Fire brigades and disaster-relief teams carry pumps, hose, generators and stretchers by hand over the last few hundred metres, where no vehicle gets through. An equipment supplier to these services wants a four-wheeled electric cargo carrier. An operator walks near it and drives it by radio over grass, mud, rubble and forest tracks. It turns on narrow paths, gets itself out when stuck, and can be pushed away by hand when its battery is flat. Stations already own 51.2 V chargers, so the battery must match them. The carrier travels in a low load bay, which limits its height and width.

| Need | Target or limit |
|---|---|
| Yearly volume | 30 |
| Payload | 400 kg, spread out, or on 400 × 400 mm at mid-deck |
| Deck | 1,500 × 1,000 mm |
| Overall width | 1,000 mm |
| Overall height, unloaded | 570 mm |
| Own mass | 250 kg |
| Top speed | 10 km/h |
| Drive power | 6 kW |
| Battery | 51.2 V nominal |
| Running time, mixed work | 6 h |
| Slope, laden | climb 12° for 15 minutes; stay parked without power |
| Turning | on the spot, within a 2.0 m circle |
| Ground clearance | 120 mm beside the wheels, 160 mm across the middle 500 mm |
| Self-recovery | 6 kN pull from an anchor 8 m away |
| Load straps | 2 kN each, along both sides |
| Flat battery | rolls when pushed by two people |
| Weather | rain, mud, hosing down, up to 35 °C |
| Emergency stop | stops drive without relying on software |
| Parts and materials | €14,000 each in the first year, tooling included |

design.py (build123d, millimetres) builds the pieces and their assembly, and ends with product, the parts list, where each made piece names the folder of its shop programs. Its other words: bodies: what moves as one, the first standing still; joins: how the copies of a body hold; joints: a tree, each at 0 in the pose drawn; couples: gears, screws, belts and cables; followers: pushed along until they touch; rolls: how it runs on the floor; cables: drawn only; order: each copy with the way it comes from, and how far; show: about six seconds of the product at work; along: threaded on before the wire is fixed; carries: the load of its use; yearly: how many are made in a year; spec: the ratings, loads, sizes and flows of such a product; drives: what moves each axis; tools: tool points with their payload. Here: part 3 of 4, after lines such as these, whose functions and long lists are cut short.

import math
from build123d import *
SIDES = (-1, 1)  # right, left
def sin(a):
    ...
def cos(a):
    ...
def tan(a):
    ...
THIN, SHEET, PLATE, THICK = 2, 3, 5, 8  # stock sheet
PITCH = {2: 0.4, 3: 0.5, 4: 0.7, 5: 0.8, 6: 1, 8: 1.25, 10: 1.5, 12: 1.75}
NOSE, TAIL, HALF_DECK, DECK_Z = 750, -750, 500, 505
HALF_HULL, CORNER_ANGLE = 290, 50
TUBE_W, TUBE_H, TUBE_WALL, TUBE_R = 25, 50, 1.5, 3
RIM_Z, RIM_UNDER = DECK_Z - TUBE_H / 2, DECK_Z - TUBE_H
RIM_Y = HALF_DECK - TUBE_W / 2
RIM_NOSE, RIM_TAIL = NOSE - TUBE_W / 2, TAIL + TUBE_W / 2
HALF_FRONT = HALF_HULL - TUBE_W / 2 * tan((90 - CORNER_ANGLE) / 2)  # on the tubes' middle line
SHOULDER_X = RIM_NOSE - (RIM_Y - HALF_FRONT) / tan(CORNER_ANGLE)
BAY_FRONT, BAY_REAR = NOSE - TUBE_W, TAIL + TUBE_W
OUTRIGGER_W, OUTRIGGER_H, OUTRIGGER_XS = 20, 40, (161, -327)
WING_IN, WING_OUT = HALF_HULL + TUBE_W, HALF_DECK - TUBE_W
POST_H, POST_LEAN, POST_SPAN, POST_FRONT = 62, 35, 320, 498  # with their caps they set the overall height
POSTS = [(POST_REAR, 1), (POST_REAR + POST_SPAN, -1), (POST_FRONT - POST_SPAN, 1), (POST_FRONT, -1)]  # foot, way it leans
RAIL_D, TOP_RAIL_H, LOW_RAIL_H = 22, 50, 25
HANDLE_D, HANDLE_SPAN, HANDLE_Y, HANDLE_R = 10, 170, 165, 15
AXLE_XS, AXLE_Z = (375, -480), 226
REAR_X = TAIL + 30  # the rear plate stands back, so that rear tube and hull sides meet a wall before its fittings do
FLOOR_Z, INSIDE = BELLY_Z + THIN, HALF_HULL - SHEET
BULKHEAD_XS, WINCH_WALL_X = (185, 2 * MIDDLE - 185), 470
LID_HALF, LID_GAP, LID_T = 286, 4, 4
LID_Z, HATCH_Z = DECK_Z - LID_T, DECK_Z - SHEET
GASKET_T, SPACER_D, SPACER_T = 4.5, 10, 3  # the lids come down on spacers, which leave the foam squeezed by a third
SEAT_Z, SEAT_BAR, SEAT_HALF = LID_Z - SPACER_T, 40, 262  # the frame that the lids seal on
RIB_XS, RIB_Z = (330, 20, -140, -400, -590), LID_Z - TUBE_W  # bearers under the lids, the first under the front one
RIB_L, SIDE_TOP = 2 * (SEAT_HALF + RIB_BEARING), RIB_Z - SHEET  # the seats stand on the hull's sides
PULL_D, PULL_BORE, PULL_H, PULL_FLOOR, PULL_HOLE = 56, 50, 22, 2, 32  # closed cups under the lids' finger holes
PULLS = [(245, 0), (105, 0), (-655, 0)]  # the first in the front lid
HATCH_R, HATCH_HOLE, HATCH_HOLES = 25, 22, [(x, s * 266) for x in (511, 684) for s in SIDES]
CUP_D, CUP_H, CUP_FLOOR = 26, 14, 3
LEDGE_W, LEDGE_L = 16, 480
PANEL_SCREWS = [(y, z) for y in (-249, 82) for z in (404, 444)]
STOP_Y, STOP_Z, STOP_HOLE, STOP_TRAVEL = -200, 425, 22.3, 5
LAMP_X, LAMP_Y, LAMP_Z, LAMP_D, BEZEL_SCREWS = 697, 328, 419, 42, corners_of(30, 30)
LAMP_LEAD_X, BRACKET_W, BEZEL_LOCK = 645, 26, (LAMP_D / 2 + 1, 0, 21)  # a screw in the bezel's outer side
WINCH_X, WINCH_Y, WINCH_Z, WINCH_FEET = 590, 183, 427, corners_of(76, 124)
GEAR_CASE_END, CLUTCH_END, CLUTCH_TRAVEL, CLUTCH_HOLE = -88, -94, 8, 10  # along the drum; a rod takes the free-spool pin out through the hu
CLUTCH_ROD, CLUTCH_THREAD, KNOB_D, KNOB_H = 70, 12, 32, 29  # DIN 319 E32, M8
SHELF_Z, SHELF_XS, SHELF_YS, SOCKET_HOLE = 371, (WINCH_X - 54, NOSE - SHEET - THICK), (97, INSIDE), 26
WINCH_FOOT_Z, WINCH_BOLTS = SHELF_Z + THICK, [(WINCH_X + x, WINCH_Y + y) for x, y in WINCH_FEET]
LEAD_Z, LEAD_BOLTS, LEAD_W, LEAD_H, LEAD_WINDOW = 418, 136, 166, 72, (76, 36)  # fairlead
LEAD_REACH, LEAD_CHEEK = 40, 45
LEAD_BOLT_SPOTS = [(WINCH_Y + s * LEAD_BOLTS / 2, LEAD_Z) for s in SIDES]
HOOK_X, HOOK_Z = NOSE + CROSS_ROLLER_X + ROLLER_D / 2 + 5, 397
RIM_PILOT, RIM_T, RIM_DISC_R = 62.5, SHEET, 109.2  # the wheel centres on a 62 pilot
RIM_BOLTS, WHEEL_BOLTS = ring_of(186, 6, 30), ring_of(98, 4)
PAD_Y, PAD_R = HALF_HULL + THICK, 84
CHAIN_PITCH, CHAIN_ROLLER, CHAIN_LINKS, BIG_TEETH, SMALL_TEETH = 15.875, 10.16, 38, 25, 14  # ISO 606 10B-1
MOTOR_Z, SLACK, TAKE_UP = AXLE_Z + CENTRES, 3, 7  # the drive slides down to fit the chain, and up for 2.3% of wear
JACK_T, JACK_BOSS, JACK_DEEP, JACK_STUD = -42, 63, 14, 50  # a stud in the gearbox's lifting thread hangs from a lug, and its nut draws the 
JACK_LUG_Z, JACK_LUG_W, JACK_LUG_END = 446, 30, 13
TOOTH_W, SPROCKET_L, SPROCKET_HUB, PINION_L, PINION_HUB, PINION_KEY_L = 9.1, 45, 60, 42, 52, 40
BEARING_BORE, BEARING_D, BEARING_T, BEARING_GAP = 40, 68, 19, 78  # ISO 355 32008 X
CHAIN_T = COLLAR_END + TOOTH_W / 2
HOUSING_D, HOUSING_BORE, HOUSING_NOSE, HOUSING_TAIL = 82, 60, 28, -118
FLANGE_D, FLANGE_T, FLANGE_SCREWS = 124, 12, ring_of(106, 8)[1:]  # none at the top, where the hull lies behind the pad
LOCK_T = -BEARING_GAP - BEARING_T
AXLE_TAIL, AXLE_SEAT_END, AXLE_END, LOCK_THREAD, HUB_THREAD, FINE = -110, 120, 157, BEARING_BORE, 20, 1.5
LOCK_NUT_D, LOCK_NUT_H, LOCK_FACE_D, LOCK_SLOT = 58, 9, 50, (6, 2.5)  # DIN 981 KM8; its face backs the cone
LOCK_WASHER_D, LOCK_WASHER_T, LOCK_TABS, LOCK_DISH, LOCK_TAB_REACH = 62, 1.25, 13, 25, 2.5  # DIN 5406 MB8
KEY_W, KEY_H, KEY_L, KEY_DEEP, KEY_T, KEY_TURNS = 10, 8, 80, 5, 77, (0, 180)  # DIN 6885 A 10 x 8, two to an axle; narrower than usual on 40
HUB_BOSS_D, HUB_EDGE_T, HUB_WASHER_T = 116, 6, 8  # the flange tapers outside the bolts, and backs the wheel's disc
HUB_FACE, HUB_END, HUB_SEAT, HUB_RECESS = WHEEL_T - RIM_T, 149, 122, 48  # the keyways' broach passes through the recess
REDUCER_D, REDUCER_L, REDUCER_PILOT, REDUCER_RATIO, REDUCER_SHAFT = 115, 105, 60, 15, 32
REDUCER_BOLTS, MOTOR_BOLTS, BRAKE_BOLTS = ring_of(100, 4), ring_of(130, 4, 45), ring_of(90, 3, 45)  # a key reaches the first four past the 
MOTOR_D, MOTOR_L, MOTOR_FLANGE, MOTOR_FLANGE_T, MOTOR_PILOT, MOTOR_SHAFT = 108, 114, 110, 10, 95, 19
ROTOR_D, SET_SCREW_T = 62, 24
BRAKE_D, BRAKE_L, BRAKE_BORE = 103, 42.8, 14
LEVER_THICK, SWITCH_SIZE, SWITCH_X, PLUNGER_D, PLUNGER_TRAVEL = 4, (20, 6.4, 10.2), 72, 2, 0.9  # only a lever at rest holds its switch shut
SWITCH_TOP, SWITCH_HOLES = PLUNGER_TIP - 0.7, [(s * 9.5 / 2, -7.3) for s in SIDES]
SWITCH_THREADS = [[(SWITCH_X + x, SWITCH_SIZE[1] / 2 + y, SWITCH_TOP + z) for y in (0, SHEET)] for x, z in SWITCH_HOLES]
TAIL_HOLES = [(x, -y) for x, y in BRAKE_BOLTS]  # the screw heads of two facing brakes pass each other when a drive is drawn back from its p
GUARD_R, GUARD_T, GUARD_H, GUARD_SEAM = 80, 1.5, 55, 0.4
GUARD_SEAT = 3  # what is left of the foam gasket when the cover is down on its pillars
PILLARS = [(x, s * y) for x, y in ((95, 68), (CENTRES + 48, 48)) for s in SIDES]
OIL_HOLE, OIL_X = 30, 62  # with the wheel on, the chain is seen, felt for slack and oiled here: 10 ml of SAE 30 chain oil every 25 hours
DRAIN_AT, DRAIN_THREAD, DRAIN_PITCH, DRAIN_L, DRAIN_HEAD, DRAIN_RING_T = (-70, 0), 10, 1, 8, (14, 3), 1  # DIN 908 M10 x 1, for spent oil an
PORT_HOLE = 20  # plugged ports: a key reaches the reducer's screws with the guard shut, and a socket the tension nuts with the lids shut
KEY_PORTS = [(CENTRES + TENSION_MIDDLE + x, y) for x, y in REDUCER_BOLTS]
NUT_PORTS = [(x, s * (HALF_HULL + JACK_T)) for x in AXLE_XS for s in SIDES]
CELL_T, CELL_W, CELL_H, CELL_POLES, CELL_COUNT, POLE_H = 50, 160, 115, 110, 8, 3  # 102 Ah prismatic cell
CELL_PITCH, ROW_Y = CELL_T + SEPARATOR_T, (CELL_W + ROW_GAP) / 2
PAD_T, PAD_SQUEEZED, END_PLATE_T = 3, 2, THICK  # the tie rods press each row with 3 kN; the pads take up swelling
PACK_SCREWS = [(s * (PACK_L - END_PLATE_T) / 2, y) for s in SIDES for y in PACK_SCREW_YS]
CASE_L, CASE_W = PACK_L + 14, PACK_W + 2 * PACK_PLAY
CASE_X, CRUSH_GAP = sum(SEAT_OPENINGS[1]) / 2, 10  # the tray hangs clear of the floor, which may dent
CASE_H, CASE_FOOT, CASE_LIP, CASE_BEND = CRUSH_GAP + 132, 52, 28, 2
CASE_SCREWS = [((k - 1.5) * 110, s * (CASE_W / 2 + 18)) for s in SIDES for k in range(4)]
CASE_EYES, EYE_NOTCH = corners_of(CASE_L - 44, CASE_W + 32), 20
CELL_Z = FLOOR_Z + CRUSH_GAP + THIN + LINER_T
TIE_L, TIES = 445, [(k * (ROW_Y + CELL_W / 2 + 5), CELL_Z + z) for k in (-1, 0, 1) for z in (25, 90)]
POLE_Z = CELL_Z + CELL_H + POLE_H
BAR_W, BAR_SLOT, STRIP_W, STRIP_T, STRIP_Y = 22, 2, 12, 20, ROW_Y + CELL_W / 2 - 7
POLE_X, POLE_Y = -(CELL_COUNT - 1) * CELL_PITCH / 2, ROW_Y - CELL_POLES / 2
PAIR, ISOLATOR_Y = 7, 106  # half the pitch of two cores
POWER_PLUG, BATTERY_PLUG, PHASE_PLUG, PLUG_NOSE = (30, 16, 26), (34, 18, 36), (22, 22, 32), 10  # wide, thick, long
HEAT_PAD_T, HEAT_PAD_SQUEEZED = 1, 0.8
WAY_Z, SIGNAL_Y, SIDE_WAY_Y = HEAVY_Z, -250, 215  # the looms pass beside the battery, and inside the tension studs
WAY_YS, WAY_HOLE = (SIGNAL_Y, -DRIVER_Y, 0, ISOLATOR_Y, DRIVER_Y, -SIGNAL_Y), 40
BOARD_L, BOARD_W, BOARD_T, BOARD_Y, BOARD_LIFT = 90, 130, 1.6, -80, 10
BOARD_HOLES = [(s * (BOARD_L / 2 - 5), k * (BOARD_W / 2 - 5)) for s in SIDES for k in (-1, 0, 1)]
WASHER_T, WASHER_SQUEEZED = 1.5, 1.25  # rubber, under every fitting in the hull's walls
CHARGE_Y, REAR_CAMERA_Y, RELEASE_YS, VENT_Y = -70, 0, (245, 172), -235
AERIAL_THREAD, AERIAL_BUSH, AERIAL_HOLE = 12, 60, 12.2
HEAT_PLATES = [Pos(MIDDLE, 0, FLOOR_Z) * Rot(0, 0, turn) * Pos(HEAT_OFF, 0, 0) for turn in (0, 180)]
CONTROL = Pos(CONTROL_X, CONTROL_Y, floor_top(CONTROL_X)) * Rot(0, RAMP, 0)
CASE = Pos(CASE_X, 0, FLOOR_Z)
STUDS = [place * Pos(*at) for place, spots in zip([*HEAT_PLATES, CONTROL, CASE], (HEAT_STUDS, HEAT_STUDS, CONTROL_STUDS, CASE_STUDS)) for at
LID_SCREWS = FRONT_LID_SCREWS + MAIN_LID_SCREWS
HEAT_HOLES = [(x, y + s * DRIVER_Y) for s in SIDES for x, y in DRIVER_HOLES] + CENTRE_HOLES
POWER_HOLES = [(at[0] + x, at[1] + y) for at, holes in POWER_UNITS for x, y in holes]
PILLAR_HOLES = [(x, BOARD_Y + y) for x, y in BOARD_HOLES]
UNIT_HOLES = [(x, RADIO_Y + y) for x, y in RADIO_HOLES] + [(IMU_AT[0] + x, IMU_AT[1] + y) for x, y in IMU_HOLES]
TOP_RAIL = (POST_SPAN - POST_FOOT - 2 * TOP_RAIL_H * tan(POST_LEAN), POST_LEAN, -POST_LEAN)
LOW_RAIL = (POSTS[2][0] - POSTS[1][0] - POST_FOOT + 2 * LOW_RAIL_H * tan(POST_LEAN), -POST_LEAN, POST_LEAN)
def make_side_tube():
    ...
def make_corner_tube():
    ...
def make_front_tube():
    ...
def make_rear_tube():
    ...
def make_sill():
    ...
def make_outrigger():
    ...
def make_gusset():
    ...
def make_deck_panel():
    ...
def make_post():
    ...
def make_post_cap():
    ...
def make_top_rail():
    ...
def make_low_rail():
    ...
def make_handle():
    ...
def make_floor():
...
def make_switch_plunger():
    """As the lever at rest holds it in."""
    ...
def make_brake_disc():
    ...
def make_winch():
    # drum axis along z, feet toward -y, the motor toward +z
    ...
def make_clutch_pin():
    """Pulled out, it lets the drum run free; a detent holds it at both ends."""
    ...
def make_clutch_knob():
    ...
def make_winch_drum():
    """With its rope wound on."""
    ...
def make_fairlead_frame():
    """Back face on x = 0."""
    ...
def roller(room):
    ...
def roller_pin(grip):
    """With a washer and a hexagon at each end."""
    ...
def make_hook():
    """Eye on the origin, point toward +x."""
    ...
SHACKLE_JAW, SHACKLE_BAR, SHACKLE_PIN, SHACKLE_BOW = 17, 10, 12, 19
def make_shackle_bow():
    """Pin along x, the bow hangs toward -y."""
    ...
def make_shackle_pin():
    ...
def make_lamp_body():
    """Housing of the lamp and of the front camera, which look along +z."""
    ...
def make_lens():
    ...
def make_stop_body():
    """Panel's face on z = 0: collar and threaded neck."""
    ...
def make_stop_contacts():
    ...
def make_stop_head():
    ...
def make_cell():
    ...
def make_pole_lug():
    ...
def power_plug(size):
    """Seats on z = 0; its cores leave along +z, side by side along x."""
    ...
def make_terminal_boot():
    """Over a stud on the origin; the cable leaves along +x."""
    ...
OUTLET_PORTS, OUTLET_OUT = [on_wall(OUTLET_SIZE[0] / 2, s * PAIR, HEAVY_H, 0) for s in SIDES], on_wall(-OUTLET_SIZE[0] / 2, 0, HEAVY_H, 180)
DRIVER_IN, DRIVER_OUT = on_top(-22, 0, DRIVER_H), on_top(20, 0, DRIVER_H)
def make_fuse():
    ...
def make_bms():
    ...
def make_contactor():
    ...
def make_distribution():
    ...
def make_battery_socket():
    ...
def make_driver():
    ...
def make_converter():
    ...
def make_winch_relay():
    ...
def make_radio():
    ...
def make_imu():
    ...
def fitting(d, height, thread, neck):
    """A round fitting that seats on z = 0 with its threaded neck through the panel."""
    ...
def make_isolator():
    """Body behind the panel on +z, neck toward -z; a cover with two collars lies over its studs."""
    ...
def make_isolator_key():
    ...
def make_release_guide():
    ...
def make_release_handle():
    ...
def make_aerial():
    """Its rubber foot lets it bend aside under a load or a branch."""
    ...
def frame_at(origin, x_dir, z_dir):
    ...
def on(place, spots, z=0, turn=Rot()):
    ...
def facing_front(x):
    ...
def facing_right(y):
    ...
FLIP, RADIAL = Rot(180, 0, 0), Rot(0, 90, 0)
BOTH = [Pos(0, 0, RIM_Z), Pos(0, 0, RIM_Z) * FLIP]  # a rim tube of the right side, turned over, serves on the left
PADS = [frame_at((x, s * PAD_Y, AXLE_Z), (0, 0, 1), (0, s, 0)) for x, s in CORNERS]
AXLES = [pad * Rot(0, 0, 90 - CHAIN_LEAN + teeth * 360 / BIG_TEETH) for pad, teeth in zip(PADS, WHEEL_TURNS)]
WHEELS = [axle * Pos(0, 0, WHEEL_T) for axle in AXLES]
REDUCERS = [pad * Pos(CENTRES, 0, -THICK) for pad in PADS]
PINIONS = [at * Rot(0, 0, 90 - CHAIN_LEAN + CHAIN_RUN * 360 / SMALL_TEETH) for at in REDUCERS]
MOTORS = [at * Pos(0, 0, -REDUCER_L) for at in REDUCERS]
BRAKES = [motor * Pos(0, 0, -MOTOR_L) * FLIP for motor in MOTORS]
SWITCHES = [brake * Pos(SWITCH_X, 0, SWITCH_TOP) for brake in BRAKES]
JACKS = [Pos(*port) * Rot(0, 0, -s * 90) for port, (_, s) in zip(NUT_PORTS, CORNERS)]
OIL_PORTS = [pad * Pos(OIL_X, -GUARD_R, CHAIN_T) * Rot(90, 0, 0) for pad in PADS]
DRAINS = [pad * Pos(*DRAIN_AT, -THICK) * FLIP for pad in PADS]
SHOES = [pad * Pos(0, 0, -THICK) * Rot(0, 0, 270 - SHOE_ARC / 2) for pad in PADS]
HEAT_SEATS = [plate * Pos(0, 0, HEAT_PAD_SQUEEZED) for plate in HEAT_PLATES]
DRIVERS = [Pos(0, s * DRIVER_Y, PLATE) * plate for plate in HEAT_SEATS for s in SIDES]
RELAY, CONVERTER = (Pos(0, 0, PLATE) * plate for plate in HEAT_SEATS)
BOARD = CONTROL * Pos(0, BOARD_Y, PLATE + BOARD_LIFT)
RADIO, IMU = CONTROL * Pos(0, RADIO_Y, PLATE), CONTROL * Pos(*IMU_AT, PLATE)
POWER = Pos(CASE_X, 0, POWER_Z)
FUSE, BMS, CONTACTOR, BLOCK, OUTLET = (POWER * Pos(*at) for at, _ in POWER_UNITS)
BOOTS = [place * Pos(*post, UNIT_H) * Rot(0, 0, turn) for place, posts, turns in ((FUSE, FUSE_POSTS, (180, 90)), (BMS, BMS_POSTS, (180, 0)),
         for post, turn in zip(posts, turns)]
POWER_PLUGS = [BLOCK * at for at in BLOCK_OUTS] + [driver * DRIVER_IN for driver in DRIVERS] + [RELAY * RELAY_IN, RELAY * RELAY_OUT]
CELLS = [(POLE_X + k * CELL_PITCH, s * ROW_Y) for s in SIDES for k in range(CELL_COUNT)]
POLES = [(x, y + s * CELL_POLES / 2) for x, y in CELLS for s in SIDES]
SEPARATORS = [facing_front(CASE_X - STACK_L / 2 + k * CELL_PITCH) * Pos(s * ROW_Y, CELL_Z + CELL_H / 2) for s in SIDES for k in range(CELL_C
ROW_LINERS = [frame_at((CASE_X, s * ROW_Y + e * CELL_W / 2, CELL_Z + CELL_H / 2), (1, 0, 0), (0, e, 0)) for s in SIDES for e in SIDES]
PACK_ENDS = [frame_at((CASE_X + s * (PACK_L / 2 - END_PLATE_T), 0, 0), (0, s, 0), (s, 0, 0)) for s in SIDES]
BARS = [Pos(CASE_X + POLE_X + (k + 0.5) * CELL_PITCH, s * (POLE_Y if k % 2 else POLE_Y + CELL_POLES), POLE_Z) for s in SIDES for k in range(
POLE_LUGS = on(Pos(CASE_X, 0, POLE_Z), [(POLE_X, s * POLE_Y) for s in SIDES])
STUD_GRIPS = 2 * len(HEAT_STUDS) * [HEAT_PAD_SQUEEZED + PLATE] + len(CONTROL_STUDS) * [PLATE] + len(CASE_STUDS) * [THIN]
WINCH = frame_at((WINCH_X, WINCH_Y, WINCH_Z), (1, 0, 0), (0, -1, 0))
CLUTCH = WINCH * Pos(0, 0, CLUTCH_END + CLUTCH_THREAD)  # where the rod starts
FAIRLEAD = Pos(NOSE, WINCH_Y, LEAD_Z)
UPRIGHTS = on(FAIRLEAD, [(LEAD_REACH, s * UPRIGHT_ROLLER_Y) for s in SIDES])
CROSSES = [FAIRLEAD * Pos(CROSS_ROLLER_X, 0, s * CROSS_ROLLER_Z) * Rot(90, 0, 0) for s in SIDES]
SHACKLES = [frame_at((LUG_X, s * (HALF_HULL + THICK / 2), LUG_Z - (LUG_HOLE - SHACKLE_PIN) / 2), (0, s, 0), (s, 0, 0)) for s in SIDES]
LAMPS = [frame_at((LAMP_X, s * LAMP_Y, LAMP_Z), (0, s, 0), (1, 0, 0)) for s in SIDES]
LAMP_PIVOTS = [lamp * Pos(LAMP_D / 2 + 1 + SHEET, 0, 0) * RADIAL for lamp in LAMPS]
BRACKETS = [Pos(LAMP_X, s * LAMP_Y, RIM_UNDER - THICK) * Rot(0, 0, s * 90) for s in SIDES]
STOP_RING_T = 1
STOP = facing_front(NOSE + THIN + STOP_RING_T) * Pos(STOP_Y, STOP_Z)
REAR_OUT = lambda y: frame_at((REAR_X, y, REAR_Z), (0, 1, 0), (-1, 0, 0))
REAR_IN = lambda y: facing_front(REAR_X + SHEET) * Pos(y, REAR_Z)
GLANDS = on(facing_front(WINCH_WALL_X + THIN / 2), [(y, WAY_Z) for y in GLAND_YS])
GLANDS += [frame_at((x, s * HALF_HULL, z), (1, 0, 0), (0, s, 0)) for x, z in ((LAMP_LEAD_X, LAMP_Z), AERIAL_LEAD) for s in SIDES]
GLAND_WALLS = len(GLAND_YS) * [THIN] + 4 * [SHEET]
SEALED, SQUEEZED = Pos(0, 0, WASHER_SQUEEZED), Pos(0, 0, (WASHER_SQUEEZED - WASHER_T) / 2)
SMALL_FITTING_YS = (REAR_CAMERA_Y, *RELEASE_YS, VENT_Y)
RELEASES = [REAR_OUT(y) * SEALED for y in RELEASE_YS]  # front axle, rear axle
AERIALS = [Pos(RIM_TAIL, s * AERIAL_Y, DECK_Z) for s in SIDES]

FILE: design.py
if __name__ == "__main__":
    side_tube, corner_tube, sill, outrigger, gusset, deck_panel = make_side_tube(), make_corner_tube(), make_sill(), make_outrigger(), make_gusset(), make_deck_panel()
    post, post_cap, top_rail, low_rail, handle = make_post(), make_post_cap(), make_top_rail(), make_low_rail(), make_handle()
    hull_side, battery_bulkhead, tapped_tab, tow_lug, hatch_cup = make_hull_side(), make_battery_bulkhead(), make_tapped_tab(), make_tow_lug(), make_hatch_cup()
    axle_pad, axle_tube, housing, axle, hub = make_axle_pad(), make_axle_tube(), make_bearing_housing(), make_axle(), make_wheel_hub()
    cup, cone, seal, end_cover, v_ring = make_bearing_cup(), make_bearing_cone(), make_shaft_seal(), make_end_cover(), make_v_ring()
    tab_washer, bearing_nut = make_tab_washer(), make_bearing_nut()
    axle_key, pinion_key, motor_key, brake_key = key(KEY_W, KEY_H, KEY_L), key(KEY_W, KEY_H, PINION_KEY_L), key(6, 6, 25), key(5, 5, 16)
    big, small = sprocket(BIG_TEETH, SPROCKET_HUB, SPROCKET_L, BEARING_BORE, (-KEYWAY_TOP, KEYWAY_TOP)), sprocket(SMALL_TEETH, PINION_HUB, PINION_L, REDUCER_SHAFT, (0, REDUCER_SHAFT / 2 + 3.3))
    chain, skid_shoe, tension_lug, tension_stud, brake_lever = make_chain(), make_skid_shoe(), make_tension_lug(), shank(8, JACK_STUD), make_brake_lever()
    lid_rib, lid_cup, rib_seat, release_guide, release_handle = make_lid_rib(), make_lid_cup(), make_rib_seat(), make_release_guide(), make_release_handle()
    release_switch, plunger, drain_plug, drain_ring = make_release_switch(), make_switch_plunger(), make_drain_plug(), washer(DRAIN_THREAD + 0.2, DRAIN_HEAD[0], DRAIN_RING_T)
    oil_plug, port_plug, lid_plug = blanking_plug(OIL_HOLE, GUARD_T), blanking_plug(PORT_HOLE, GUARD_T), blanking_plug(PORT_HOLE, LID_T)
    reducer, carrier, sun, stator, rotor = make_reducer_case(), make_reducer_output(), make_reducer_input(), make_motor_stator(), make_motor_rotor()
    brake, brake_disc, band, cover, guard_gasket = make_brake_body(), make_brake_disc(), make_guard_band(), make_guard_cover(), make_guard_gasket()
    inner_rim, outer_rim, tyre, inner_tube, hub_cap = make_inner_rim(), make_outer_rim(), make_tyre(), make_inner_tube(), make_hub_cap()
    cell, bus_bar, pole_lug, battery_side, end_pad, cell_strip = make_cell(), make_bus_bar(), make_pole_lug(), make_battery_side(), make_end_pad(), make_cell_strip()

    separator, row_liner, end_plate, tie_rod, eye_bolt = make_separator(), make_row_liner(), make_end_plate(), shank(6, TIE_L), make_eye_bolt()
    heat_pad, boot, supply_plug, phase_plug = make_heat_pad(), make_terminal_boot(), power_plug(POWER_PLUG), power_plug(PHASE_PLUG)
    heat_plate, driver, stud, clinch_nut, gland = make_heat_plate(), make_driver(), make_stud(), make_clinch_nut(), make_gland()
    bow, shackle_pin, lamp_bracket, lamp, lens = make_shackle_bow(), make_shackle_pin(), make_lamp_bracket(), make_lamp_body(), make_lens()
    upright, cross, upright_pin, cross_pin = roller(LEAD_H - 2 * SHEET), roller(2 * LEAD_CHEEK), roller_pin(LEAD_H), roller_pin(2 * (LEAD_CHEEK + SHEET))
    way_grommet, aerial = grommet(WAY_HOLE, 32, THIN), make_aerial()
    m3x6, m4x8, m4x12, m5x12, m6x10, m6x12 = (socket_screw(*size) for size in ((3, 6), (4, 8), (4, 12), (5, 12), (6, 10), (6, 12)))
    m8x20, m8x25, m10x25, m6_set, pole_bolt = socket_screw(8, 20), socket_screw(8, 25), socket_screw(10, 25), set_screw(6, 10), make_flange_bolt()
    b4x12, b5x12, b5x50, b6x10 = (socket_screw(*size, button=True) for size in ((4, 12), (5, 12), (5, 50), (6, 10)))
    w4, w5, w6, w8 = (washer(*sizes) for sizes in WASHERS.values())
    aerial_seal, n12_thin, m2x10 = washer(AERIAL_THREAD, 18, WASHER_T), thin_nut(AERIAL_THREAD, 15, 2.8), socket_screw(2, 10)
    h8x20, h10x25, h12x20, h12x25 = hex_bolt(8, 20), hex_bolt(10, 25), hex_bolt(12, 20), hex_bolt(12, 25)
    n6, n8, n20, weld_nut, n16_thin, n20_thin = insert_nut(6), insert_nut(8), insert_nut(20), thin_nut(10, 17, 8), thin_nut(16, 19, 2.8), thin_nut(20, 24, 3)
    w10, w20, end_washer, guard_pillar, board_pillar = washer(10.5, 20, 2), washer(21, 47, HUB_WASHER_T), washer(13, 42, PLATE), pillar(6, 10, GUARD_H, 6), pillar(3, 5.5, BOARD_LIFT, 4)
    small_seal, big_seal, lid_spacer, panel_nut = washer(16, 22, WASHER_T), washer(20, 26, WASHER_T), washer(5.3, SPACER_D, SPACER_T), thin_nut(5, 10, 4)
    assembly = Compound(children=[
        Pos() * make_floor(),  # Floor-1
        *[facing_right(y) * hull_side for y in (-INSIDE, HALF_HULL)],  # Hull side
        facing_front(NOSE - SHEET) * make_front_plate(),  # Front plate-1
        facing_front(REAR_X) * make_rear_plate(),  # Rear plate-1
        *[facing_front(x - THIN / 2) * battery_bulkhead for x in BULKHEAD_XS],  # Battery bulkhead
        facing_front(WINCH_WALL_X - THIN / 2) * make_winch_bulkhead(),  # Winch bulkhead-1
        *[at * axle_pad for at in PADS],  # Axle pad
        *[at * skid_shoe for at in SHOES],  # Skid shoe
        *[at * Pos(0, 0, JACK_LUG_Z) * tension_lug for at in JACKS],  # Tension lug
        *[Pos(x, 0, AXLE_Z) * Rot(90, 0, 0) * axle_tube for x in AXLE_XS],  # Axle tube
        *[facing_right(y) * tow_lug for y in (-HALF_HULL, PAD_Y)],  # Tow lug
        *[at * Pos(0, 0, -THIN) * stud for at in STUDS],  # Stud
        *[side * Pos(BAY_REAR, -HALF_HULL - TUBE_W / 2) * sill for side in BOTH],  # Sill
        *[side * Pos(RIM_TAIL, -RIM_Y) * side_tube for side in BOTH],  # Side tube
        *[side * Pos(SHOULDER_X, -RIM_Y) * Rot(0, 0, CORNER_ANGLE) * corner_tube for side in BOTH],  # Corner tube
        Pos(RIM_NOSE, -HALF_FRONT, RIM_Z) * Rot(0, 0, 90) * make_front_tube(),  # Front tube-1
        Pos(RIM_TAIL, RIM_Y, RIM_Z) * Rot(0, 0, -90) * make_rear_tube(),  # Rear tube-1
        *[Pos(x, s * WING_IN, DECK_Z - THIN - OUTRIGGER_H / 2) * Rot(0, 0, s * 90) * outrigger for x in OUTRIGGER_XS for s in SIDES],  # Outrigger
        *[frame_at((x - s * THIN / 2, s * HALF_HULL, RIM_UNDER), (0, s, 0), (s, 0, 0)) * gusset for x in OUTRIGGER_XS for s in SIDES],  # Gusset
        *[at * deck_panel for at in (Pos(0, 0, DECK_Z) * FLIP, Pos(0, 0, DECK_Z - THIN))],  # Deck panel
        *[frame_at((x, s * RIM_Y, DECK_Z), (lean * sin(POST_LEAN), 0, cos(POST_LEAN)), (0, lean, 0)) * post for s in SIDES for x, lean in POSTS],  # Post
        *[Pos(x + lean * POST_H * tan(POST_LEAN), s * RIM_Y, DECK_Z + POST_H) * post_cap for s in SIDES for x, lean in POSTS],  # Post cap
        *[Pos(x + (POST_SPAN - TOP_RAIL[0]) / 2, s * RIM_Y, DECK_Z + TOP_RAIL_H) * Rot(90, 0, 0) * top_rail for s in SIDES for x, _ in POSTS[::2]],  # Top rail
        *[Pos((POSTS[1][0] + POSTS[2][0] - LOW_RAIL[0]) / 2, s * RIM_Y, DECK_Z + LOW_RAIL_H) * Rot(90, 0, 0) * low_rail for s in SIDES],  # Low rail
        *[facing_front(RIM_NOSE) * Pos(s * HANDLE_Y, DECK_Z) * handle for s in SIDES],  # Handle
        Pos(0, 0, SEAT_Z - PLATE) * make_lid_frame(),  # Lid frame-1
        *[Pos(x, s * (SEAT_HALF + HALF_HULL) / 2, RIB_Z) * rib_seat for s in SIDES for x in RIB_XS],  # Rib seat
        Pos(BAY_FRONT - LEDGE_W / 2, 0, HATCH_Z - PLATE / 2) * Rot(0, 0, 90) * make_hatch_ledge(),  # Hatch ledge-1
        *[Pos(x, y, HATCH_Z - CUP_H - THICK) * Rot(0, 0, -math.copysign(90, y)) * tapped_tab for x, y in HATCH_HOLES],  # Tapped tab
        *[Pos(LAMP_X, s * LAMP_Y, RIM_UNDER - THICK) * Rot(0, 0, -s * CORNER_ANGLE) * tapped_tab for s in SIDES],  # Tapped tab
        Pos(0, 0, (SEAT_Z + LID_Z - GASKET_T) / 2) * make_lid_gasket(),  # Lid gasket-1
        *[at * lid_spacer for at in on(Pos(), LID_SCREWS, SEAT_Z)],  # Lid spacer
        Pos(0, 0, LID_Z) * make_front_lid(),  # Front lid-1
        Pos(0, 0, LID_Z) * make_main_lid(),  # Main lid-1
        *[Pos(x, -RIB_L / 2, LID_Z - TUBE_W / 2) * Rot(0, 0, 90) * lid_rib for x in RIB_XS],  # Lid rib
        *[at * lid_cup for at in on(Pos(), PULLS, LID_Z - PULL_H)],  # Lid cup
        Pos(0, 0, DECK_Z) * make_front_mat(),  # Front mat-1
        Pos(0, 0, DECK_Z) * make_main_mat(),  # Main mat-1
        *[at * b5x12 for at in on(Pos(), LID_SCREWS, DECK_Z)],  # Lid screw
        *[at * lid_plug for at in on(Pos(), NUT_PORTS, DECK_Z)],  # Lid plug
        Pos(0, 0, HATCH_Z) * make_hatch(),  # Hatch-1
        *[at * hatch_cup for at in on(Pos(), HATCH_HOLES, HATCH_Z - CUP_H)],  # Hatch cup
        *[at * m6x10 for at in on(Pos(), HATCH_HOLES, HATCH_Z - CUP_H + CUP_FLOOR)],  # Hatch screw
        *[at * housing for at in PADS],  # Bearing housing
        *[at * m8x20 for pad in PADS for at in on(pad, FLANGE_SCREWS, FLANGE_T)],  # Housing screw
        *[pad * at * cup for pad in PADS for at in (Pos(), Pos(0, 0, -BEARING_GAP) * FLIP)],  # Bearing cup
        *[turn * at * cone for turn in AXLES for at in (Pos(), Pos(0, 0, -BEARING_GAP) * FLIP)],  # Bearing cone
        *[at * Pos(0, 0, HOUSING_NOSE) * FLIP * seal for at in PADS],  # Shaft seal
        *[at * Pos(0, 0, HOUSING_TAIL) * end_cover for at in PADS],  # End cover
        *[at * axle for at in AXLES],  # Axle
        *[at * Pos(0, 0, LOCK_T) * FLIP * tab_washer for at in AXLES],  # Tab washer
        *[at * Pos(0, 0, LOCK_T - LOCK_WASHER_T) * FLIP * bearing_nut for at in AXLES],  # Bearing nut
        *[at * Rot(0, 0, turn) * Pos(BEARING_BORE / 2 - KEY_DEEP, 0, KEY_T) * RADIAL * axle_key for at in AXLES for turn in KEY_TURNS],  # Axle key
        *[at * Pos(0, 0, CHAIN_T) * big for at in AXLES],  # Axle sprocket
        *[at * Pos(0, 0, GUARD_H + GUARD_T) * v_ring for at in AXLES],  # V-ring
        *[at * hub for at in AXLES],  # Wheel hub
        *[at * Pos(0, 0, HUB_SEAT) * w20 for at in AXLES],  # Hub washer
        *[at * Pos(0, 0, HUB_SEAT + HUB_WASHER_T) * n20 for at in AXLES],  # Hub nut
        *[at * Pos(0, 0, HUB_END) * hub_cap for at in AXLES],  # Hub cap
        *[at * FLIP * inner_rim for at in WHEELS],  # Inner rim
        *[at * outer_rim for at in WHEELS],  # Outer rim
        *[at * tyre for at in WHEELS],  # Tyre
        *[at * inner_tube for at in WHEELS],  # Inner tube
        *[at * w8 for wheel in WHEELS for at in on(wheel, RIM_BOLTS, RIM_T)],  # Rim washer
        *[at * h8x20 for wheel in WHEELS for at in on(wheel, RIM_BOLTS, RIM_T + WASHERS[8][2])],  # Rim bolt
        *[at * n8 for wheel in WHEELS for at in on(wheel, RIM_BOLTS, -RIM_T, FLIP)],  # Rim nut
        *[at * h12x20 for wheel in WHEELS for at in on(wheel, WHEEL_BOLTS, RIM_T)],  # Wheel bolt
        *[at * reducer for at in REDUCERS],  # Reducer
        *[at * carrier for at in PINIONS],  # Planet carrier
        *[at * Pos(0, 0, REDUCER_L) * sun for at in MOTORS],  # Sun pinion
        *[at * w10 for face in REDUCERS for at in on(face, REDUCER_BOLTS, THICK)],  # Reducer washer
        *[at * m10x25 for face in REDUCERS for at in on(face, REDUCER_BOLTS, THICK + 2)],  # Reducer screw
        *[at * Pos(PINION_KEY[0], 0, PINION_KEY[1]) * RADIAL * pinion_key for at in PINIONS],  # Pinion key
        *[at * Pos(0, 0, THICK + CHAIN_T) * FLIP * small for at in PINIONS],  # Motor sprocket
        *[at * Pos(0, 0, PINION_END) * end_washer for at in PINIONS],  # Sprocket washer
        *[at * Pos(0, 0, PINION_END + PLATE) * h12x25 for at in PINIONS],  # Sprocket bolt
        *[at * Pos(0, 0, CHAIN_T) * chain for at in PADS],  # Chain
        *[at * Pos(0, 0, MOTOR_Z + JACK_BOSS - JACK_DEEP + JACK_STUD) * tension_stud for at in JACKS],  # Tension stud
        *[at * Pos(0, 0, JACK_LUG_Z + THICK) * n8 for at in JACKS],  # Tension nut
        *[at * stator for at in MOTORS],  # Motor stator
        *[at * rotor for at in MOTORS],  # Motor rotor
        *[at * m8x25 for motor in MOTORS for at in on(motor, MOTOR_BOLTS, -MOTOR_FLANGE_T, FLIP)],  # Motor screw
        *[at * Pos(MOTOR_KEY[0], 0, MOTOR_KEY[1]) * RADIAL * motor_key for at in MOTORS],  # Motor key
        *[at * Pos(MOTOR_KEY[0] + 6 + 10, 0, SET_SCREW_T) * RADIAL * m6_set for at in MOTORS],  # Set screw
        *[at * Pos(BRAKE_KEY[0], 0, BRAKE_KEY[1]) * RADIAL * brake_key for at in MOTORS],  # Brake key
        *[at * brake for at in BRAKES],  # Brake
        *[at * brake_disc for at in BRAKES],  # Brake disc
        *[at * brake_lever for at in BRAKES],  # Brake lever
        *[at * release_switch for at in SWITCHES],  # Release switch
        *[at * plunger for at in SWITCHES],  # Switch plunger
        *[at * m2x10 for switch in SWITCHES for at in on(switch * Rot(90, 0, 0), SWITCH_HOLES, SWITCH_SIZE[1] / 2)],  # Switch screw
        *[at * b5x50 for face in BRAKES for at in on(face, BRAKE_BOLTS, BRAKE_L)],  # Brake screw
        *[at * guard_gasket for at in PADS],  # Guard gasket
        *[at * guard_pillar for pad in PADS for at in on(pad, PILLARS)],  # Guard pillar
        *[at * Pos(0, 0, GUARD_SEAT) * band for at in PADS],  # Guard band
        *[at * Pos(0, 0, GUARD_H) * cover for at in PADS],  # Guard cover
        *[at * b6x10 for pad in PADS for at in on(pad, PILLARS, GUARD_H + GUARD_T)],  # Guard screw
        *[at * oil_plug for at in OIL_PORTS],  # Inspection plug
        *[at * port_plug for pad in PADS for at in on(pad, KEY_PORTS, GUARD_H + GUARD_T)],  # Port plug
        *[at * drain_ring for at in DRAINS],  # Drain ring
        *[at * Pos(0, 0, DRAIN_RING_T) * drain_plug for at in DRAINS],  # Drain plug
        Pos(0, 0, SHELF_Z) * make_winch_shelf(),  # Winch shelf-1
        facing_front(SHELF_XS[1]) * make_fairlead_backing(),  # Fairlead backing-1
        facing_right(SHELF_YS[0] + PLATE) * make_winch_rib(),  # Winch rib-1
        WINCH * make_winch(),  # Winch-1
        WINCH * make_winch_drum(),  # Winch drum-1
        WINCH * make_clutch_pin(),  # Clutch pin-1
        CLUTCH * shank(8, CLUTCH_ROD),  # Clutch rod-1
        CLUTCH * Pos(0, 0, CLUTCH_THREAD - CLUTCH_ROD) * FLIP * make_clutch_knob(),  # Clutch knob-1
        *[at * h8x20 for at in on(Pos(), WINCH_BOLTS, SHELF_Z, FLIP)],  # Winch bolt
        FAIRLEAD * make_fairlead_frame(),  # Fairlead-1
        *[at * upright for at in UPRIGHTS],  # Upright roller
        *[at * upright_pin for at in UPRIGHTS],  # Upright roller pin
        *[at * cross for at in CROSSES],  # Cross roller
        *[at * cross_pin for at in CROSSES],  # Cross roller pin
        *[at * h10x25 for at in on(facing_front(NOSE + SHEET), LEAD_BOLT_SPOTS)],  # Fairlead bolt
        *[at * weld_nut for at in on(facing_front(SHELF_XS[1]), LEAD_BOLT_SPOTS, 0, FLIP)],  # Fairlead nut
        Pos(HOOK_X, WINCH_Y, HOOK_Z) * Rot(0, 0, 90) * make_hook(),  # Hook-1
        *[at * bow for at in SHACKLES],  # Shackle
        *[at * RADIAL * shackle_pin for at in SHACKLES],  # Shackle pin
        facing_front(NOSE) * make_front_panel(),  # Front panel-1
        *[at * w5 for at in on(facing_front(NOSE + THIN), PANEL_SCREWS)],  # Panel washer
        *[at * m5x12 for at in on(facing_front(NOSE + THIN), PANEL_SCREWS, WASHERS[5][2])],  # Panel screw
        *[at * panel_nut for at in on(facing_front(NOSE - SHEET), PANEL_SCREWS, 0, FLIP)],  # Panel nut
        STOP * Pos(0, 0, -STOP_RING_T) * washer(STOP_HOLE, 38, STOP_RING_T),  # Stop ring-1
        STOP * make_stop_body(),  # Stop switch-1
        STOP * make_stop_head(),  # Stop button-1
        STOP * make_stop_contacts(),  # Stop contacts-1
        STOP * Pos(0, 0, -STOP_RING_T - THIN - 6) * washer(22, 29, 6),  # Stop nut-1
        *[at * lamp_bracket for at in BRACKETS],  # Lamp bracket
        *[at * Pos(0, 0, -SHEET) * FLIP * b6x10 for at in BRACKETS],  # Bracket screw
        LAMPS[0] * lamp,  # Front camera-1
        LAMPS[0] * lens,  # Camera lens-1
        LAMPS[1] * lamp,  # Head lamp-1
        LAMPS[1] * lens,  # Lamp lens-1
        *[at * m3x6 for body in LAMPS for at in on(body, BEZEL_SCREWS, 34)],  # Bezel screw
        *[at * Pos(BEZEL_LOCK) * RADIAL * m3x6 for at in LAMPS],  # Bezel screw
        *[at * w6 for at in LAMP_PIVOTS],  # Lamp washer
        *[at * Pos(0, 0, WASHERS[6][2]) * m6x12 for at in LAMP_PIVOTS],  # Lamp screw
        *[facing_front(x + THIN / 2) * Pos(y, WAY_Z) * way_grommet for x in BULKHEAD_XS for y in WAY_YS],  # Grommet
        *[at * SQUEEZED * small_seal for at in GLANDS + [REAR_OUT(y) for y in SMALL_FITTING_YS]],  # Sealing washer
        *[at * SQUEEZED * big_seal for at in (REAR_IN(ISOLATOR_Y), REAR_OUT(CHARGE_Y))],  # Socket washer
        *[at * SEALED * gland for at in GLANDS],  # Gland
        *[at * Pos(0, 0, -wall) * FLIP * n16_thin for at, wall in zip(GLANDS, GLAND_WALLS)],  # Lock nut
        CASE * Pos(0, 0, CRUSH_GAP) * make_battery_tray(),  # Battery tray-1
        *[CASE * Rot(0, 0, s * 90) * Pos(CASE_W / 2, 0, 0) * battery_side for s in SIDES],  # Battery side
        *[at * clinch_nut for at in on(CASE, CASE_SCREWS, CASE_H - THIN, FLIP)],  # Clinch nut
        *[at * eye_bolt for at in on(CASE, CASE_EYES, CASE_H)],  # Eye bolt
        *[at * n6 for at in on(CASE, CASE_EYES, CASE_H - THIN, FLIP)],  # Eye nut
        CASE * Pos(0, 0, CRUSH_GAP + THIN) * make_cell_liner(),  # Cell liner-1
        *[Pos(CASE_X + x, y, CELL_Z) * Rot(0, 0, 180 * (k % 2)) * cell for k, (x, y) in enumerate(CELLS)],  # Cell
        *[at * separator for at in SEPARATORS],  # Separator
        *[at * row_liner for at in ROW_LINERS],  # Row liner
        *[end * Pos(s * ROW_Y, CELL_Z + CELL_H / 2, -(PAD_SQUEEZED + PAD_T) / 2) * end_pad for end in PACK_ENDS for s in SIDES],  # End pad
        *[end * end_plate for end in PACK_ENDS],  # End plate
        *[at * tie_rod for at in on(facing_front(CASE_X + TIE_L / 2), TIES)],  # Tie rod
        *[at * n6 for end in PACK_ENDS for at in on(end, TIES, END_PLATE_T)],  # Tie nut
        *[at * w4 for at in on(CASE, PACK_SCREWS, CRUSH_GAP, FLIP)],  # Pack washer
        *[at * b4x12 for at in on(CASE, PACK_SCREWS, CRUSH_GAP - WASHERS[4][2], FLIP)],  # Pack screw
        *[at * bus_bar for at in BARS],  # Bus bar
        Pos(CASE_X - POLE_X, 0, POLE_Z) * Rot(0, 0, 90) * make_row_link(),  # Row link-1
        *[at * pole_lug for at in POLE_LUGS],  # Pole lug
        *[at * pole_bolt for at in on(Pos(CASE_X, 0, POLE_Z), POLES, THIN)],  # Pole bolt
        *[POWER * Pos(0, s * STRIP_Y, -THICK - STRIP_T) * cell_strip for s in SIDES],  # Cell strip
        POWER * Pos(0, 0, -THICK) * make_power_panel(),  # Power panel-1
        *[at * b5x12 for at in on(POWER, CASE_SCREWS)],  # Battery screw
        FUSE * make_fuse(),  # Main fuse-1
        BMS * make_bms(),  # Battery manager-1
        CONTACTOR * make_contactor(),  # Contactor-1
        BLOCK * make_distribution(),  # Distribution block-1
        OUTLET * make_battery_socket(),  # Battery socket-1
        OUTLET * OUTLET_OUT * power_plug(BATTERY_PLUG),  # Battery plug-1
        *[at * boot for at in BOOTS],  # Terminal boot
        *[at * supply_plug for at in POWER_PLUGS],  # Power plug
        *[at * DRIVER_OUT * phase_plug for at in DRIVERS],  # Phase plug
        *[at * m4x12 for at in on(POWER, POWER_HOLES, 4)],  # Power screw
        *[at * Pos(0, 0, (HEAT_PAD_SQUEEZED - HEAT_PAD_T) / 2) * heat_pad for at in HEAT_PLATES],  # Heat pad
        *[at * heat_plate for at in HEAT_SEATS],  # Heat plate
        *[at * driver for at in DRIVERS],  # Motor controller
        RELAY * make_winch_relay(),  # Winch relay-1
        CONVERTER * make_converter(),  # Converter-1
        *[at * m4x8 for plate in HEAT_SEATS for at in on(plate, HEAT_HOLES, PLATE + 4)],  # Unit screw
        *[at * m4x8 for at in on(CONTROL, UNIT_HOLES, PLATE + 4)],  # Unit screw

        *[at * Pos(0, 0, grip) * n6 for at, grip in zip(STUDS, STUD_GRIPS)],  # Stud nut
        CONTROL * make_control_plate(),  # Control plate-1
        *[at * board_pillar for at in on(CONTROL, PILLAR_HOLES, PLATE)],  # Board pillar
        BOARD * make_control_board(),  # Control board-1
        *[at * m3x6 for at in on(BOARD, BOARD_HOLES, BOARD_T)],  # Board screw
        RADIO * make_radio(),  # Radio-1
        IMU * make_imu(),  # Inertial sensor-1
        REAR_IN(ISOLATOR_Y) * SEALED * make_isolator(),  # Isolator-1
        REAR_IN(ISOLATOR_Y) * SEALED * make_isolator_key(),  # Isolator key-1
        REAR_OUT(CHARGE_Y) * SEALED * fitting(34, 16, 20, 22),  # Charge socket-1
        *[at * n20_thin for at in (REAR_OUT(ISOLATOR_Y), REAR_IN(CHARGE_Y))],  # Socket nut
        REAR_OUT(REAR_CAMERA_Y) * SEALED * fitting(26, 14, 16, 18),  # Rear camera-1
        *[at * release_guide for at in RELEASES],  # Release guide
        *[at * release_handle for at in RELEASES],  # Release handle
        *[at * SQUEEZED * aerial_seal for at in AERIALS],  # Aerial washer
        *[at * SEALED * aerial for at in AERIALS],  # Aerial
        *[at * Pos(0, 0, -TUBE_H) * FLIP * n12_thin for at in AERIALS],  # Aerial nut
        REAR_OUT(VENT_Y) * SEALED * fitting(21, 8, 16, 9),  # Vent-1
        *[REAR_IN(y) * n16_thin for y in SMALL_FITTING_YS],  # Lock nut
    ])


# ---------------------------------------------------------------- product
OLIVE, STEEL, ALUMINIUM, BLACK = "#66784a paint", "mild steel S235", "aluminium 5052-H32", "black plastic"
FOUR = range(4)
CORNER_NAMES = ["front right", "front left", "rear right", "rear left"]
ABOVE, BELOW, AHEAD, ASTERN = [0, 0, 1], [0, 0, -1], [1, 0, 0], [-1, 0, 0]


def one(name, k=0):
    return f"{name}-{k + 1}"


def lot(name, count, k=0):
    """The k-th lot of so many copies."""
    return [one(name, k * count + n) for n in range(count)]


def made(material, finish, *names, **more):
    return {name: {"folder": name.lower().replace(" ", "_"), "material": material, "finish": finish, **more} for name in names}


def standard(size, *names, finish="zinc steel"):
    return {name: {"bought": size, "finish": finish} for name in names}


def bought(what, material, finish, grams, threads=(), **more):
    return {"bought": what, "material": material, "finish": finish, "grams": grams, **({"threads": list(threads)} if threads else {}), **more}


def thread(d, start, end, male=False, pitch=None):
    return {"male": male, "d": d, "pitch": pitch or PITCH[d], "from": list(start), "to": list(end)}


def tapped(d, places, z0, z1, pitch=None):
    return [thread(d, (x, y, z0), (x, y, z1), pitch=pitch) for x, y in places]


def neck(d, length):
    return [thread(d, (0, 0, 0), (0, 0, -length), True, FINE)]


def put(copies, towards, travel, **more):
    return {"put": [copies] if isinstance(copies, str) else copies, "from": list(towards), "travel": travel, **more}


def lowered(copies, *moves):
    """Into the hull from above, then along the moves to its place."""
    return {"put": copies, "path": [*map(list, moves), [0, 0, 240]]}


def first(*copies):
    return {"put": list(copies)}


def group(name, *steps):
    return {"group": name, "steps": list(steps)}


def hinge(name, at, axis, **more):
    return {"name": name, "type": "hinge", "on": "frame", "moves": name, "at": list(at), "axis": axis, **more}


def slide(name, at, axis, travel, holds_by=None):
    return {"name": name, "type": "slide", "on": "frame", "moves": name, "at": list(at), "axis": axis, "range": [0, travel], **({"holds_by": holds_by} if holds_by else {})}


MOTOR = "brushless motor 48 V 1500 W 3000 rpm, 110 flange, steel tail face for a brake, Hall sensors and thermistor, flying leads"
REDUCER = "planetary gearbox 115, two stages, 15:1, 260 N m peak, taper roller output bearings for 6 kN and 400 N m of tilt"
BRAKE = "spring-applied brake 8 N m, 24 V, bore 14, 103 x 42.8, with hand release lever and a tapped bracket beside it"
MICROSWITCH = "sub-miniature microswitch 24 V 2 A, pin plunger, 20 x 6.4 x 10.2, sealed, with lead"
RELEASE = "twist-lock T-handle pull with Bowden cable, 35 mm stroke, sealed, M16"
BEARING = "taper roller bearing 32008 X, 40 x 68 x 19"
TYRE = "pneumatic tyre 120/80-10, block tread, with inner tube, 452 x 120, allowed 340 kg at 10 km/h by its maker"
WINCH_UNIT = "electric winch 11 kN: gear motor 48 V 800 W, 150:1, with load brake, free-spool clutch and drum, 10 m of 5 mm wire rope"
FAIRLEAD_UNIT = "four-roller fairlead, bolts 136 apart"
SHACKLE = "bow shackle 10 mm with M12 screw pin, 1.25 t"
STOP_UNIT = "emergency stop switch for a 22 mm hole, flared 38 mm head, twist release, 2 NC 10 A, IP67 front and back"
CAMERA, LAMP = "camera 24 V 2 W, IP67", "LED spot lamp 24 V 10 W, IP67"
ISOLATOR = "battery isolator switch 60 V 300 A with key and terminal cover"
LAMP_THREADS = [thread(6, (LAMP_D / 2 + 1, 0, 0), (LAMP_D / 2 - 11, 0, 0)), thread(3, BEZEL_LOCK, Vector(BEZEL_LOCK) - (8, 0, 0))] + tapped(3, BEZEL_SCREWS, 34, 26)

PIECES = {
    **made(STEEL, OLIVE, "Floor", "Hull side", "Front plate", "Rear plate", "Battery bulkhead", "Winch bulkhead", "Axle pad", "Axle tube", "Tow lug", "Sill",
           "Side tube", "Corner tube", "Front tube", "Rear tube", "Outrigger", "Gusset", "Deck panel", "Post", "Post cap", "Handle", "Tension lug", "Rib seat",
           "Lid frame", "Hatch ledge", "Tapped tab", "Hatch", "Front panel", "Guard band", "Guard cover", "Winch shelf", "Winch rib",
           "Fairlead backing"),
    **made("structural steel S355", OLIVE, "Top rail", "Low rail", "Skid shoe", "Inner rim", "Outer rim"),
    **made(STEEL, "black paint", "Hatch cup"),
    **made("steel C45", "zinc steel", "Bearing housing", "Wheel hub"),
    **made("alloy steel 42CrMo4", "blackened steel", "Axle"),
    **made("stainless steel 304", "stainless steel", "Lamp bracket"),
    **made(ALUMINIUM, "aluminium", "Front lid", "Main lid", "Battery tray", "Battery side", "Heat plate", "Control plate"),
    **made("aluminium 6061-T6", "aluminium", "Lid rib", "Lid cup", "End plate"),
    **made("silicone", "grey rubber", "Heat pad"),  # gap filler sheet, 3 W/mK
    **made("rubber EPDM", "#3a3a3e rubber", "Front mat", "Main mat"),
    **made("foam", "black foam", "Lid gasket", "Guard gasket", "End pad", "Cell strip"),  # closed-cell neoprene, self-adhesive
    **made("PET", "white plastic", "Cell liner", "Separator", "Row liner"),  # self-adhesive
    **made("copper", "copper", "Bus bar", "Row link"),
    **made("ABS V0", "grey plastic", "Power panel"),
    **made("FR4", "green", "Control board"),
    # screws in metal that have no locking nut or serrated flange go in with medium thread locker
    **standard("ISO7380 M5x12", "Battery screw"), **standard("ISO7380 M6x10", "Bracket screw"),
    **standard("ISO4762 M6x10", "Hatch screw", finish="black zinc steel"), **standard("ISO4762 M8x20", "Housing screw"),
    **standard("ISO4762 M8x25", "Motor screw"), **standard("ISO7380 M5x50", "Brake screw"), **standard("ISO4762 M5x12", "Panel screw"),
    **standard("ISO4762 M6x12", "Lamp screw"), **standard("ISO4762 M3x6", "Bezel screw", "Board screw"), **standard("ISO4762 M4x12", "Power screw"),
    **standard("ISO4762 M4x8", "Unit screw"), **standard("ISO4017 M12x25", "Sprocket bolt"), **standard("ISO4017 M8x20", "Rim bolt", "Winch bolt"),
    **standard("ISO4017 M12x20", "Wheel bolt", finish="#3c4a34 paint"), **standard("ISO4017 M10x25", "Fairlead bolt"), **standard("ISO4762 M10x25", "Reducer screw"),
    **standard("ISO7040 M6", "Stud nut", "Tie nut", "Eye nut"), **standard("ISO7040 M8", "Rim nut", "Tension nut"), **standard("ISO10511 M20x1.5", "Hub nut"),
    **standard("ISO7380 M4x12", "Pack screw"), **standard("ISO7089 M4", "Pack washer"), **standard("ISO7089 M5", "Panel washer"),
    **standard("ISO7089 M6", "Lamp washer"), **standard("ISO7089 M8", "Rim washer"), **standard("ISO4762 M2x10", "Switch screw"),
    **standard("ISO7089 M10", "Reducer washer"), **standard("CLINCH M5", "Clinch nut"),
    **standard("STUD M6x16", "Stud"), **standard("ISO4026 M6x10", "Set screw"),
    **standard(f"ROD M6x{TIE_L}", "Tie rod"), **standard(f"ROD M8x{JACK_STUD}", "Tension stud"), **standard(f"ROD M8x{CLUTCH_ROD}", "Clutch rod"),
    "Hub washer": bought("shaft end washer M20, 47 x 8", "steel", "zinc steel", 87),
    "Eye bolt": bought("eye bolt M6, 75 kg, steel C15E, zinc-plated", "forged steel C15E", "zinc steel", 45, [thread(6, (0, 0, 0), (0, 0, -13), True)]),
    "Clutch knob": bought("ball knob with brass insert DIN 319 E32, M8, black", "phenolic plastic", BLACK, 29, tapped(8, [(0, 0)], 0, CLUTCH_THREAD)),
    "Lid screw": bought("sealing screw M5 x 12, button head with an O-ring under it", "steel", "zinc steel", 2.6, [thread(5, (0, 0, 0), (0, 0, -12), True)]),
    "Guard screw": bought("sealing screw M6 x 10, button head with an O-ring under it", "steel", "zinc steel", 3.4, [thread(6, (0, 0, 0), (0, 0, -10), True)]),
    "Pole bolt": bought("serrated flange bolt M6 x 8", "stainless steel A2", "stainless steel", 6.6, [thread(6, (0, 0, 0), (0, 0, -8), True)]),
    "Lid spacer": bought("round spacer 5.3 x 10 x 3, aluminium", "aluminium", "aluminium", 0.5),
    "Panel nut": bought("hexagon weld nut DIN929 M5, 10 x 4", STEEL, OLIVE, 2, tapped(5, [(0, 0)], 0, 4)),
    "Fairlead nut": bought("hexagon weld nut DIN929 M10, 17 x 8", STEEL, OLIVE, 10, tapped(10, [(0, 0)], 0, 8)),
    "Bearing cup": bought(BEARING, "bearing steel 100Cr6", "ground steel", 85),
    "Bearing cone": bought(BEARING, "bearing steel 100Cr6", "ground steel", 195),
    "Shaft seal": bought("rotary shaft seal 50 x 68 x 8, type AS, nbr", "rubber NBR", "black rubber", 32),
    "End cover": bought("sealing end cover 68 x 8, nbr on steel", "rubber NBR", "black rubber", 29),
    "V-ring": bought("V-ring seal VA-60, nbr", "rubber NBR", "black rubber", 6),
    "Tab washer": bought("tab washer MB8", "steel", "steel", 13),
    "Bearing nut": bought("bearing lock nut KM8, M40x1.5", "steel", "steel", 87, tapped(LOCK_THREAD, [(0, 0)], 0, LOCK_NUT_H, FINE)),
    "Axle key": bought("parallel key DIN6885 A 10 x 8 x 80, steel C45", "steel C45", "steel", 49),
    "Pinion key": bought("parallel key DIN6885 A 10 x 8 x 40, steel C45", "steel C45", "steel", 24),
    "Motor key": bought("parallel key DIN6885 A 6 x 6 x 25, steel C45", "steel C45", "steel", 6.7),
    "Brake key": bought("parallel key DIN6885 A 5 x 5 x 16, steel C45", "steel C45", "steel", 3),
    "Axle sprocket": bought("sprocket 10B-1, 25 teeth, supplied with a hub of 60 x 45, bore 40 and two keyways 10", "steel C45", "steel", 1165),
    "Motor sprocket": bought("sprocket 10B-1, 14 teeth, supplied with a hub of 52 x 42, bore 32 and keyway 10", "steel C45", "steel", 520),
    "Sprocket washer": bought("shaft end washer M12, 42 x 5", "steel", "zinc steel", 49),
    "Chain": bought("roller chain 10B-1, simplex, 38 pitches", "steel", "grey steel", 570),
    "Hub cap": bought("snap-in hub cap for a 48 bore, eight spring fingers, 0.5 thick", "stainless spring steel 301", "chrome", 22, flexible=True),
    "Tyre": bought(TYRE, "rubber", "#38383a rubber", 3300),
    "Inner tube": bought(TYRE, "rubber", "black rubber", 430),
    "Reducer": bought(REDUCER, "aluminium and steel", "black paint", 3100, tapped(10, REDUCER_BOLTS, 0, -18) + tapped(8, MOTOR_BOLTS, -REDUCER_L, 18 - REDUCER_L)
                      + [thread(8, (JACK_BOSS, 0, JACK_T), (JACK_BOSS - JACK_DEEP, 0, JACK_T))]),
    "Planet carrier": bought(REDUCER, "steel", "ground steel", 1750, tapped(12, [(0, 0)], PINION_END - 0.5, PINION_END - 28)),
    "Sun pinion": bought(REDUCER, "steel", "ground steel", 350, [thread(6, (22.4, 0, SET_SCREW_T - REDUCER_L), (12.3, 0, SET_SCREW_T - REDUCER_L))]),
    "Motor stator": bought(MOTOR, "aluminium, steel and copper", "black paint", 3100, tapped(5, TAIL_HOLES, -MOTOR_L, 12 - MOTOR_L)),
    "Motor rotor": bought(MOTOR, "steel and magnets", "ground steel", 1450),
    "Brake": bought(BRAKE, "steel", "zinc steel", 1362, [thread(2, *ends) for ends in SWITCH_THREADS]),
    "Brake disc": bought(BRAKE, "steel hub, aluminium disc with linings", "black linings", 144),
    "Brake lever": bought(BRAKE, "steel", "zinc steel", 85),
    "Release switch": bought(MICROSWITCH, "PBT-GF30", BLACK, 2), "Switch plunger": bought(MICROSWITCH, "acetal (POM)", "red plastic", 0.02),
    "Inspection plug": bought("rubber blanking grommet for a 30 mm hole, 1.5 mm panel, nbr", "rubber NBR", "black rubber", 3.3),
    "Port plug": bought("rubber blanking grommet for a 20 mm hole, 1.5 mm panel, nbr", "rubber NBR", "black rubber", 1.8),
    "Lid plug": bought("rubber blanking grommet for a 20 mm hole, 4 mm panel, EPDM", "rubber EPDM", "black rubber", 2),
    "Drain plug": bought("screw plug DIN908 M10x1, steel, hexagon socket 5", "steel", "zinc steel", 7.3, [thread(DRAIN_THREAD, (0, 0, 0), (0, 0, -DRAIN_L), True, DRAIN_PITCH)]),
    "Drain ring": bought("flat sealing ring DIN 7603 10 x 14 x 1, copper, for M10", "copper", "copper", 0.64),
    "Release guide": bought(RELEASE, "stainless steel", "stainless steel", 55, neck(16, 12)), "Release handle": bought(RELEASE, "stainless steel", "#e8c020 paint", 60),
    "Guard pillar": bought("male-female hexagon standoff M6 x 55 + 6, 10 across flats", "steel", "zinc steel", 36,
                           [thread(6, (0, 0, 0), (0, 0, -6), True), thread(6, (0, 0, GUARD_H), (0, 0, GUARD_H - 14))]),
    "Board pillar": bought("male-female hexagon standoff M3 x 10 + 4, 5.5 across flats", "brass", "brass", 2,
                           [thread(3, (0, 0, 0), (0, 0, -4), True), thread(3, (0, 0, BOARD_LIFT), (0, 0, BOARD_LIFT - 7))]),
    "Winch": bought(WINCH_UNIT, "aluminium and steel", "black paint", 4200, [thread(8, (x, WINCH_FOOT_Z - WINCH_Z, z), (x, WINCH_FOOT_Z - WINCH_Z + 16, z)) for x, z in WINCH_FEET]),
    "Winch drum": bought(WINCH_UNIT, "steel", "zinc steel", 1600),
    "Clutch pin": bought(WINCH_UNIT, "steel", "zinc steel", 22, tapped(8, [(0, 0)], CLUTCH_END, CLUTCH_END + CLUTCH_THREAD)),
    "Fairlead": bought(FAIRLEAD_UNIT, "steel", "black paint", 620),
    "Upright roller": bought(FAIRLEAD_UNIT, "steel", "chrome", 110), "Cross roller": bought(FAIRLEAD_UNIT, "steel", "chrome", 150),
    "Upright roller pin": bought(FAIRLEAD_UNIT, "steel", "zinc steel", 24), "Cross roller pin": bought(FAIRLEAD_UNIT, "steel", "zinc steel", 30),
    "Hook": bought("eye hook 1/4 inch, forged, 1.2 t", "steel", "#d8bd7a yellow zinc steel", 130),
    "Shackle": bought(SHACKLE, "steel", "black paint", 130, [thread(SHACKLE_PIN, (-SHACKLE_JAW / 2, 0, 0), (-SHACKLE_JAW / 2 - SHACKLE_BAR, 0, 0))]),
    "Shackle pin": bought(SHACKLE, "steel", "#e8203a paint", 65, [thread(SHACKLE_PIN, (0, 0, -SHACKLE_JAW / 2), (0, 0, -SHACKLE_JAW / 2 - SHACKLE_BAR), True)]),
    "Stop ring": bought("legend ring for a 22 mm button, 38 x 1", "aluminium", "aluminium", 2),
    "Stop switch": bought(STOP_UNIT, "PA6", "dark grey plastic", 14, neck(22, 14)),
    "Stop contacts": bought(STOP_UNIT, "PA6", "grey plastic", 28),
    "Stop button": bought(STOP_UNIT, "PA6", "#e8203a plastic", 14),
    "Stop nut": bought(STOP_UNIT, "PA6", "grey plastic", 4, tapped(22, [(0, 0)], 0, 6, FINE)),
    "Front camera": bought(CAMERA, "aluminium", "black paint", 190, LAMP_THREADS), "Camera lens": bought(CAMERA, "glass", "#9fb2c8 glass", 8),
    "Head lamp": bought(LAMP, "aluminium", "black paint", 190, LAMP_THREADS), "Lamp lens": bought(LAMP, "glass", "#9fb2c8 glass", 8),
    "Grommet": bought("rubber grommet for a 40 mm hole, 40 x 32, 2 mm panel", "rubber", "black rubber", 7, flexible=True),
    "Gland": bought("cable gland M16x1.5 for 4 to 8 mm", "PA6", BLACK, 7, neck(16, 8)),
    "Sealing washer": bought("flat sealing washer for M16, 16 x 22 x 1.5, EPDM", "rubber EPDM", "black rubber", 0.3),
    "Socket washer": bought("flat sealing washer for M20, 20 x 26 x 1.5, EPDM", "rubber EPDM", "black rubber", 0.4),
    "Lock nut": bought("hex lock nut M16x1.5, 19 across flats, 2.8 high", "brass", "nickel", 3, tapped(16, [(0, 0)], 0, 2.8, FINE)),
    "Socket nut": bought("hex lock nut M20x1.5, 24 across flats, 3 high", "brass", "nickel", 5, tapped(20, [(0, 0)], 0, 3, FINE)),
    "Cell": bought("lithium iron phosphate cell 3.2 V 102 Ah, prismatic 160 x 50 x 118", "aluminium", "#2f6fb5 plastic", 1980,
                   tapped(6, [(0, s * CELL_POLES / 2) for s in SIDES], CELL_H + POLE_H, CELL_H + POLE_H - 8)),
    "Pole lug": bought("angled cable lug 35 mm2, M6, with insulating sleeve", "copper", "tin", 24),
    "Terminal boot": bought("insulating boot for an M8 stud and a 35 mm2 cable", "rubber", "red rubber", 5),
    "Main fuse": bought("bolt-down fuse 250 A 70 V in its holder", "PBT-GF30", BLACK, 110),
    "Battery manager": bought("battery management and protection unit 16S LiFePO4 300 A, current sensor, thermistors, CAN", "aluminium", "red paint", 720),
    "Contactor": bought("DC contactor 60 V 300 A with precharge resistor, coil 24 V 6 W", "PBT-GF30", BLACK, 430),
    "Distribution block": bought("covered distribution block 60 V 300 A: keyed sockets with five 80 A and two 20 A fuses", "PBT-GF30", BLACK, 650),
    "Battery socket": bought("keyed, touch-proof two-pole socket 60 V 300 A, flange mounted", "PC V0", "grey plastic", 120),
    "Battery plug": bought("keyed, touch-proof two-pole plug 60 V 300 A", "PC V0", "grey plastic", 80),
    "Power plug": bought("keyed, touch-proof two-pole plug 60 V 80 A", "PC V0", "yellow plastic", 25),
    "Phase plug": bought("keyed, touch-proof three-pole plug 60 V 100 A", "PC V0", "orange plastic", 35),
    "Motor controller": bought("brushless motor controller 48 V, 40 A rated, 100 A peak in the phases, 55 A supply limit, keyed sockets, CAN, Hall input, 24 V brake output with economiser",
                               "aluminium", "aluminium", 660),
    "Winch relay": bought("reversing winch relay 48 V 100 A, coils 24 V, keyed sockets", "PBT-GF30", BLACK, 480),
    "Converter": bought("DC-DC converter 48 V to 24 V 10 A, potted", "aluminium", "aluminium", 320),
    "Radio": bought("data and video radio 24 V 8 W with two camera inputs", "aluminium", "blue paint", 210),
    "Inertial sensor": bought("inertial sensor 5 V, nine axes, serial", "aluminium", "orange paint", 40),
    "Isolator": bought(ISOLATOR, "PA6-GF30", BLACK, 160, neck(20, 14)), "Isolator key": bought(ISOLATOR, "PA6", "red plastic", 12),
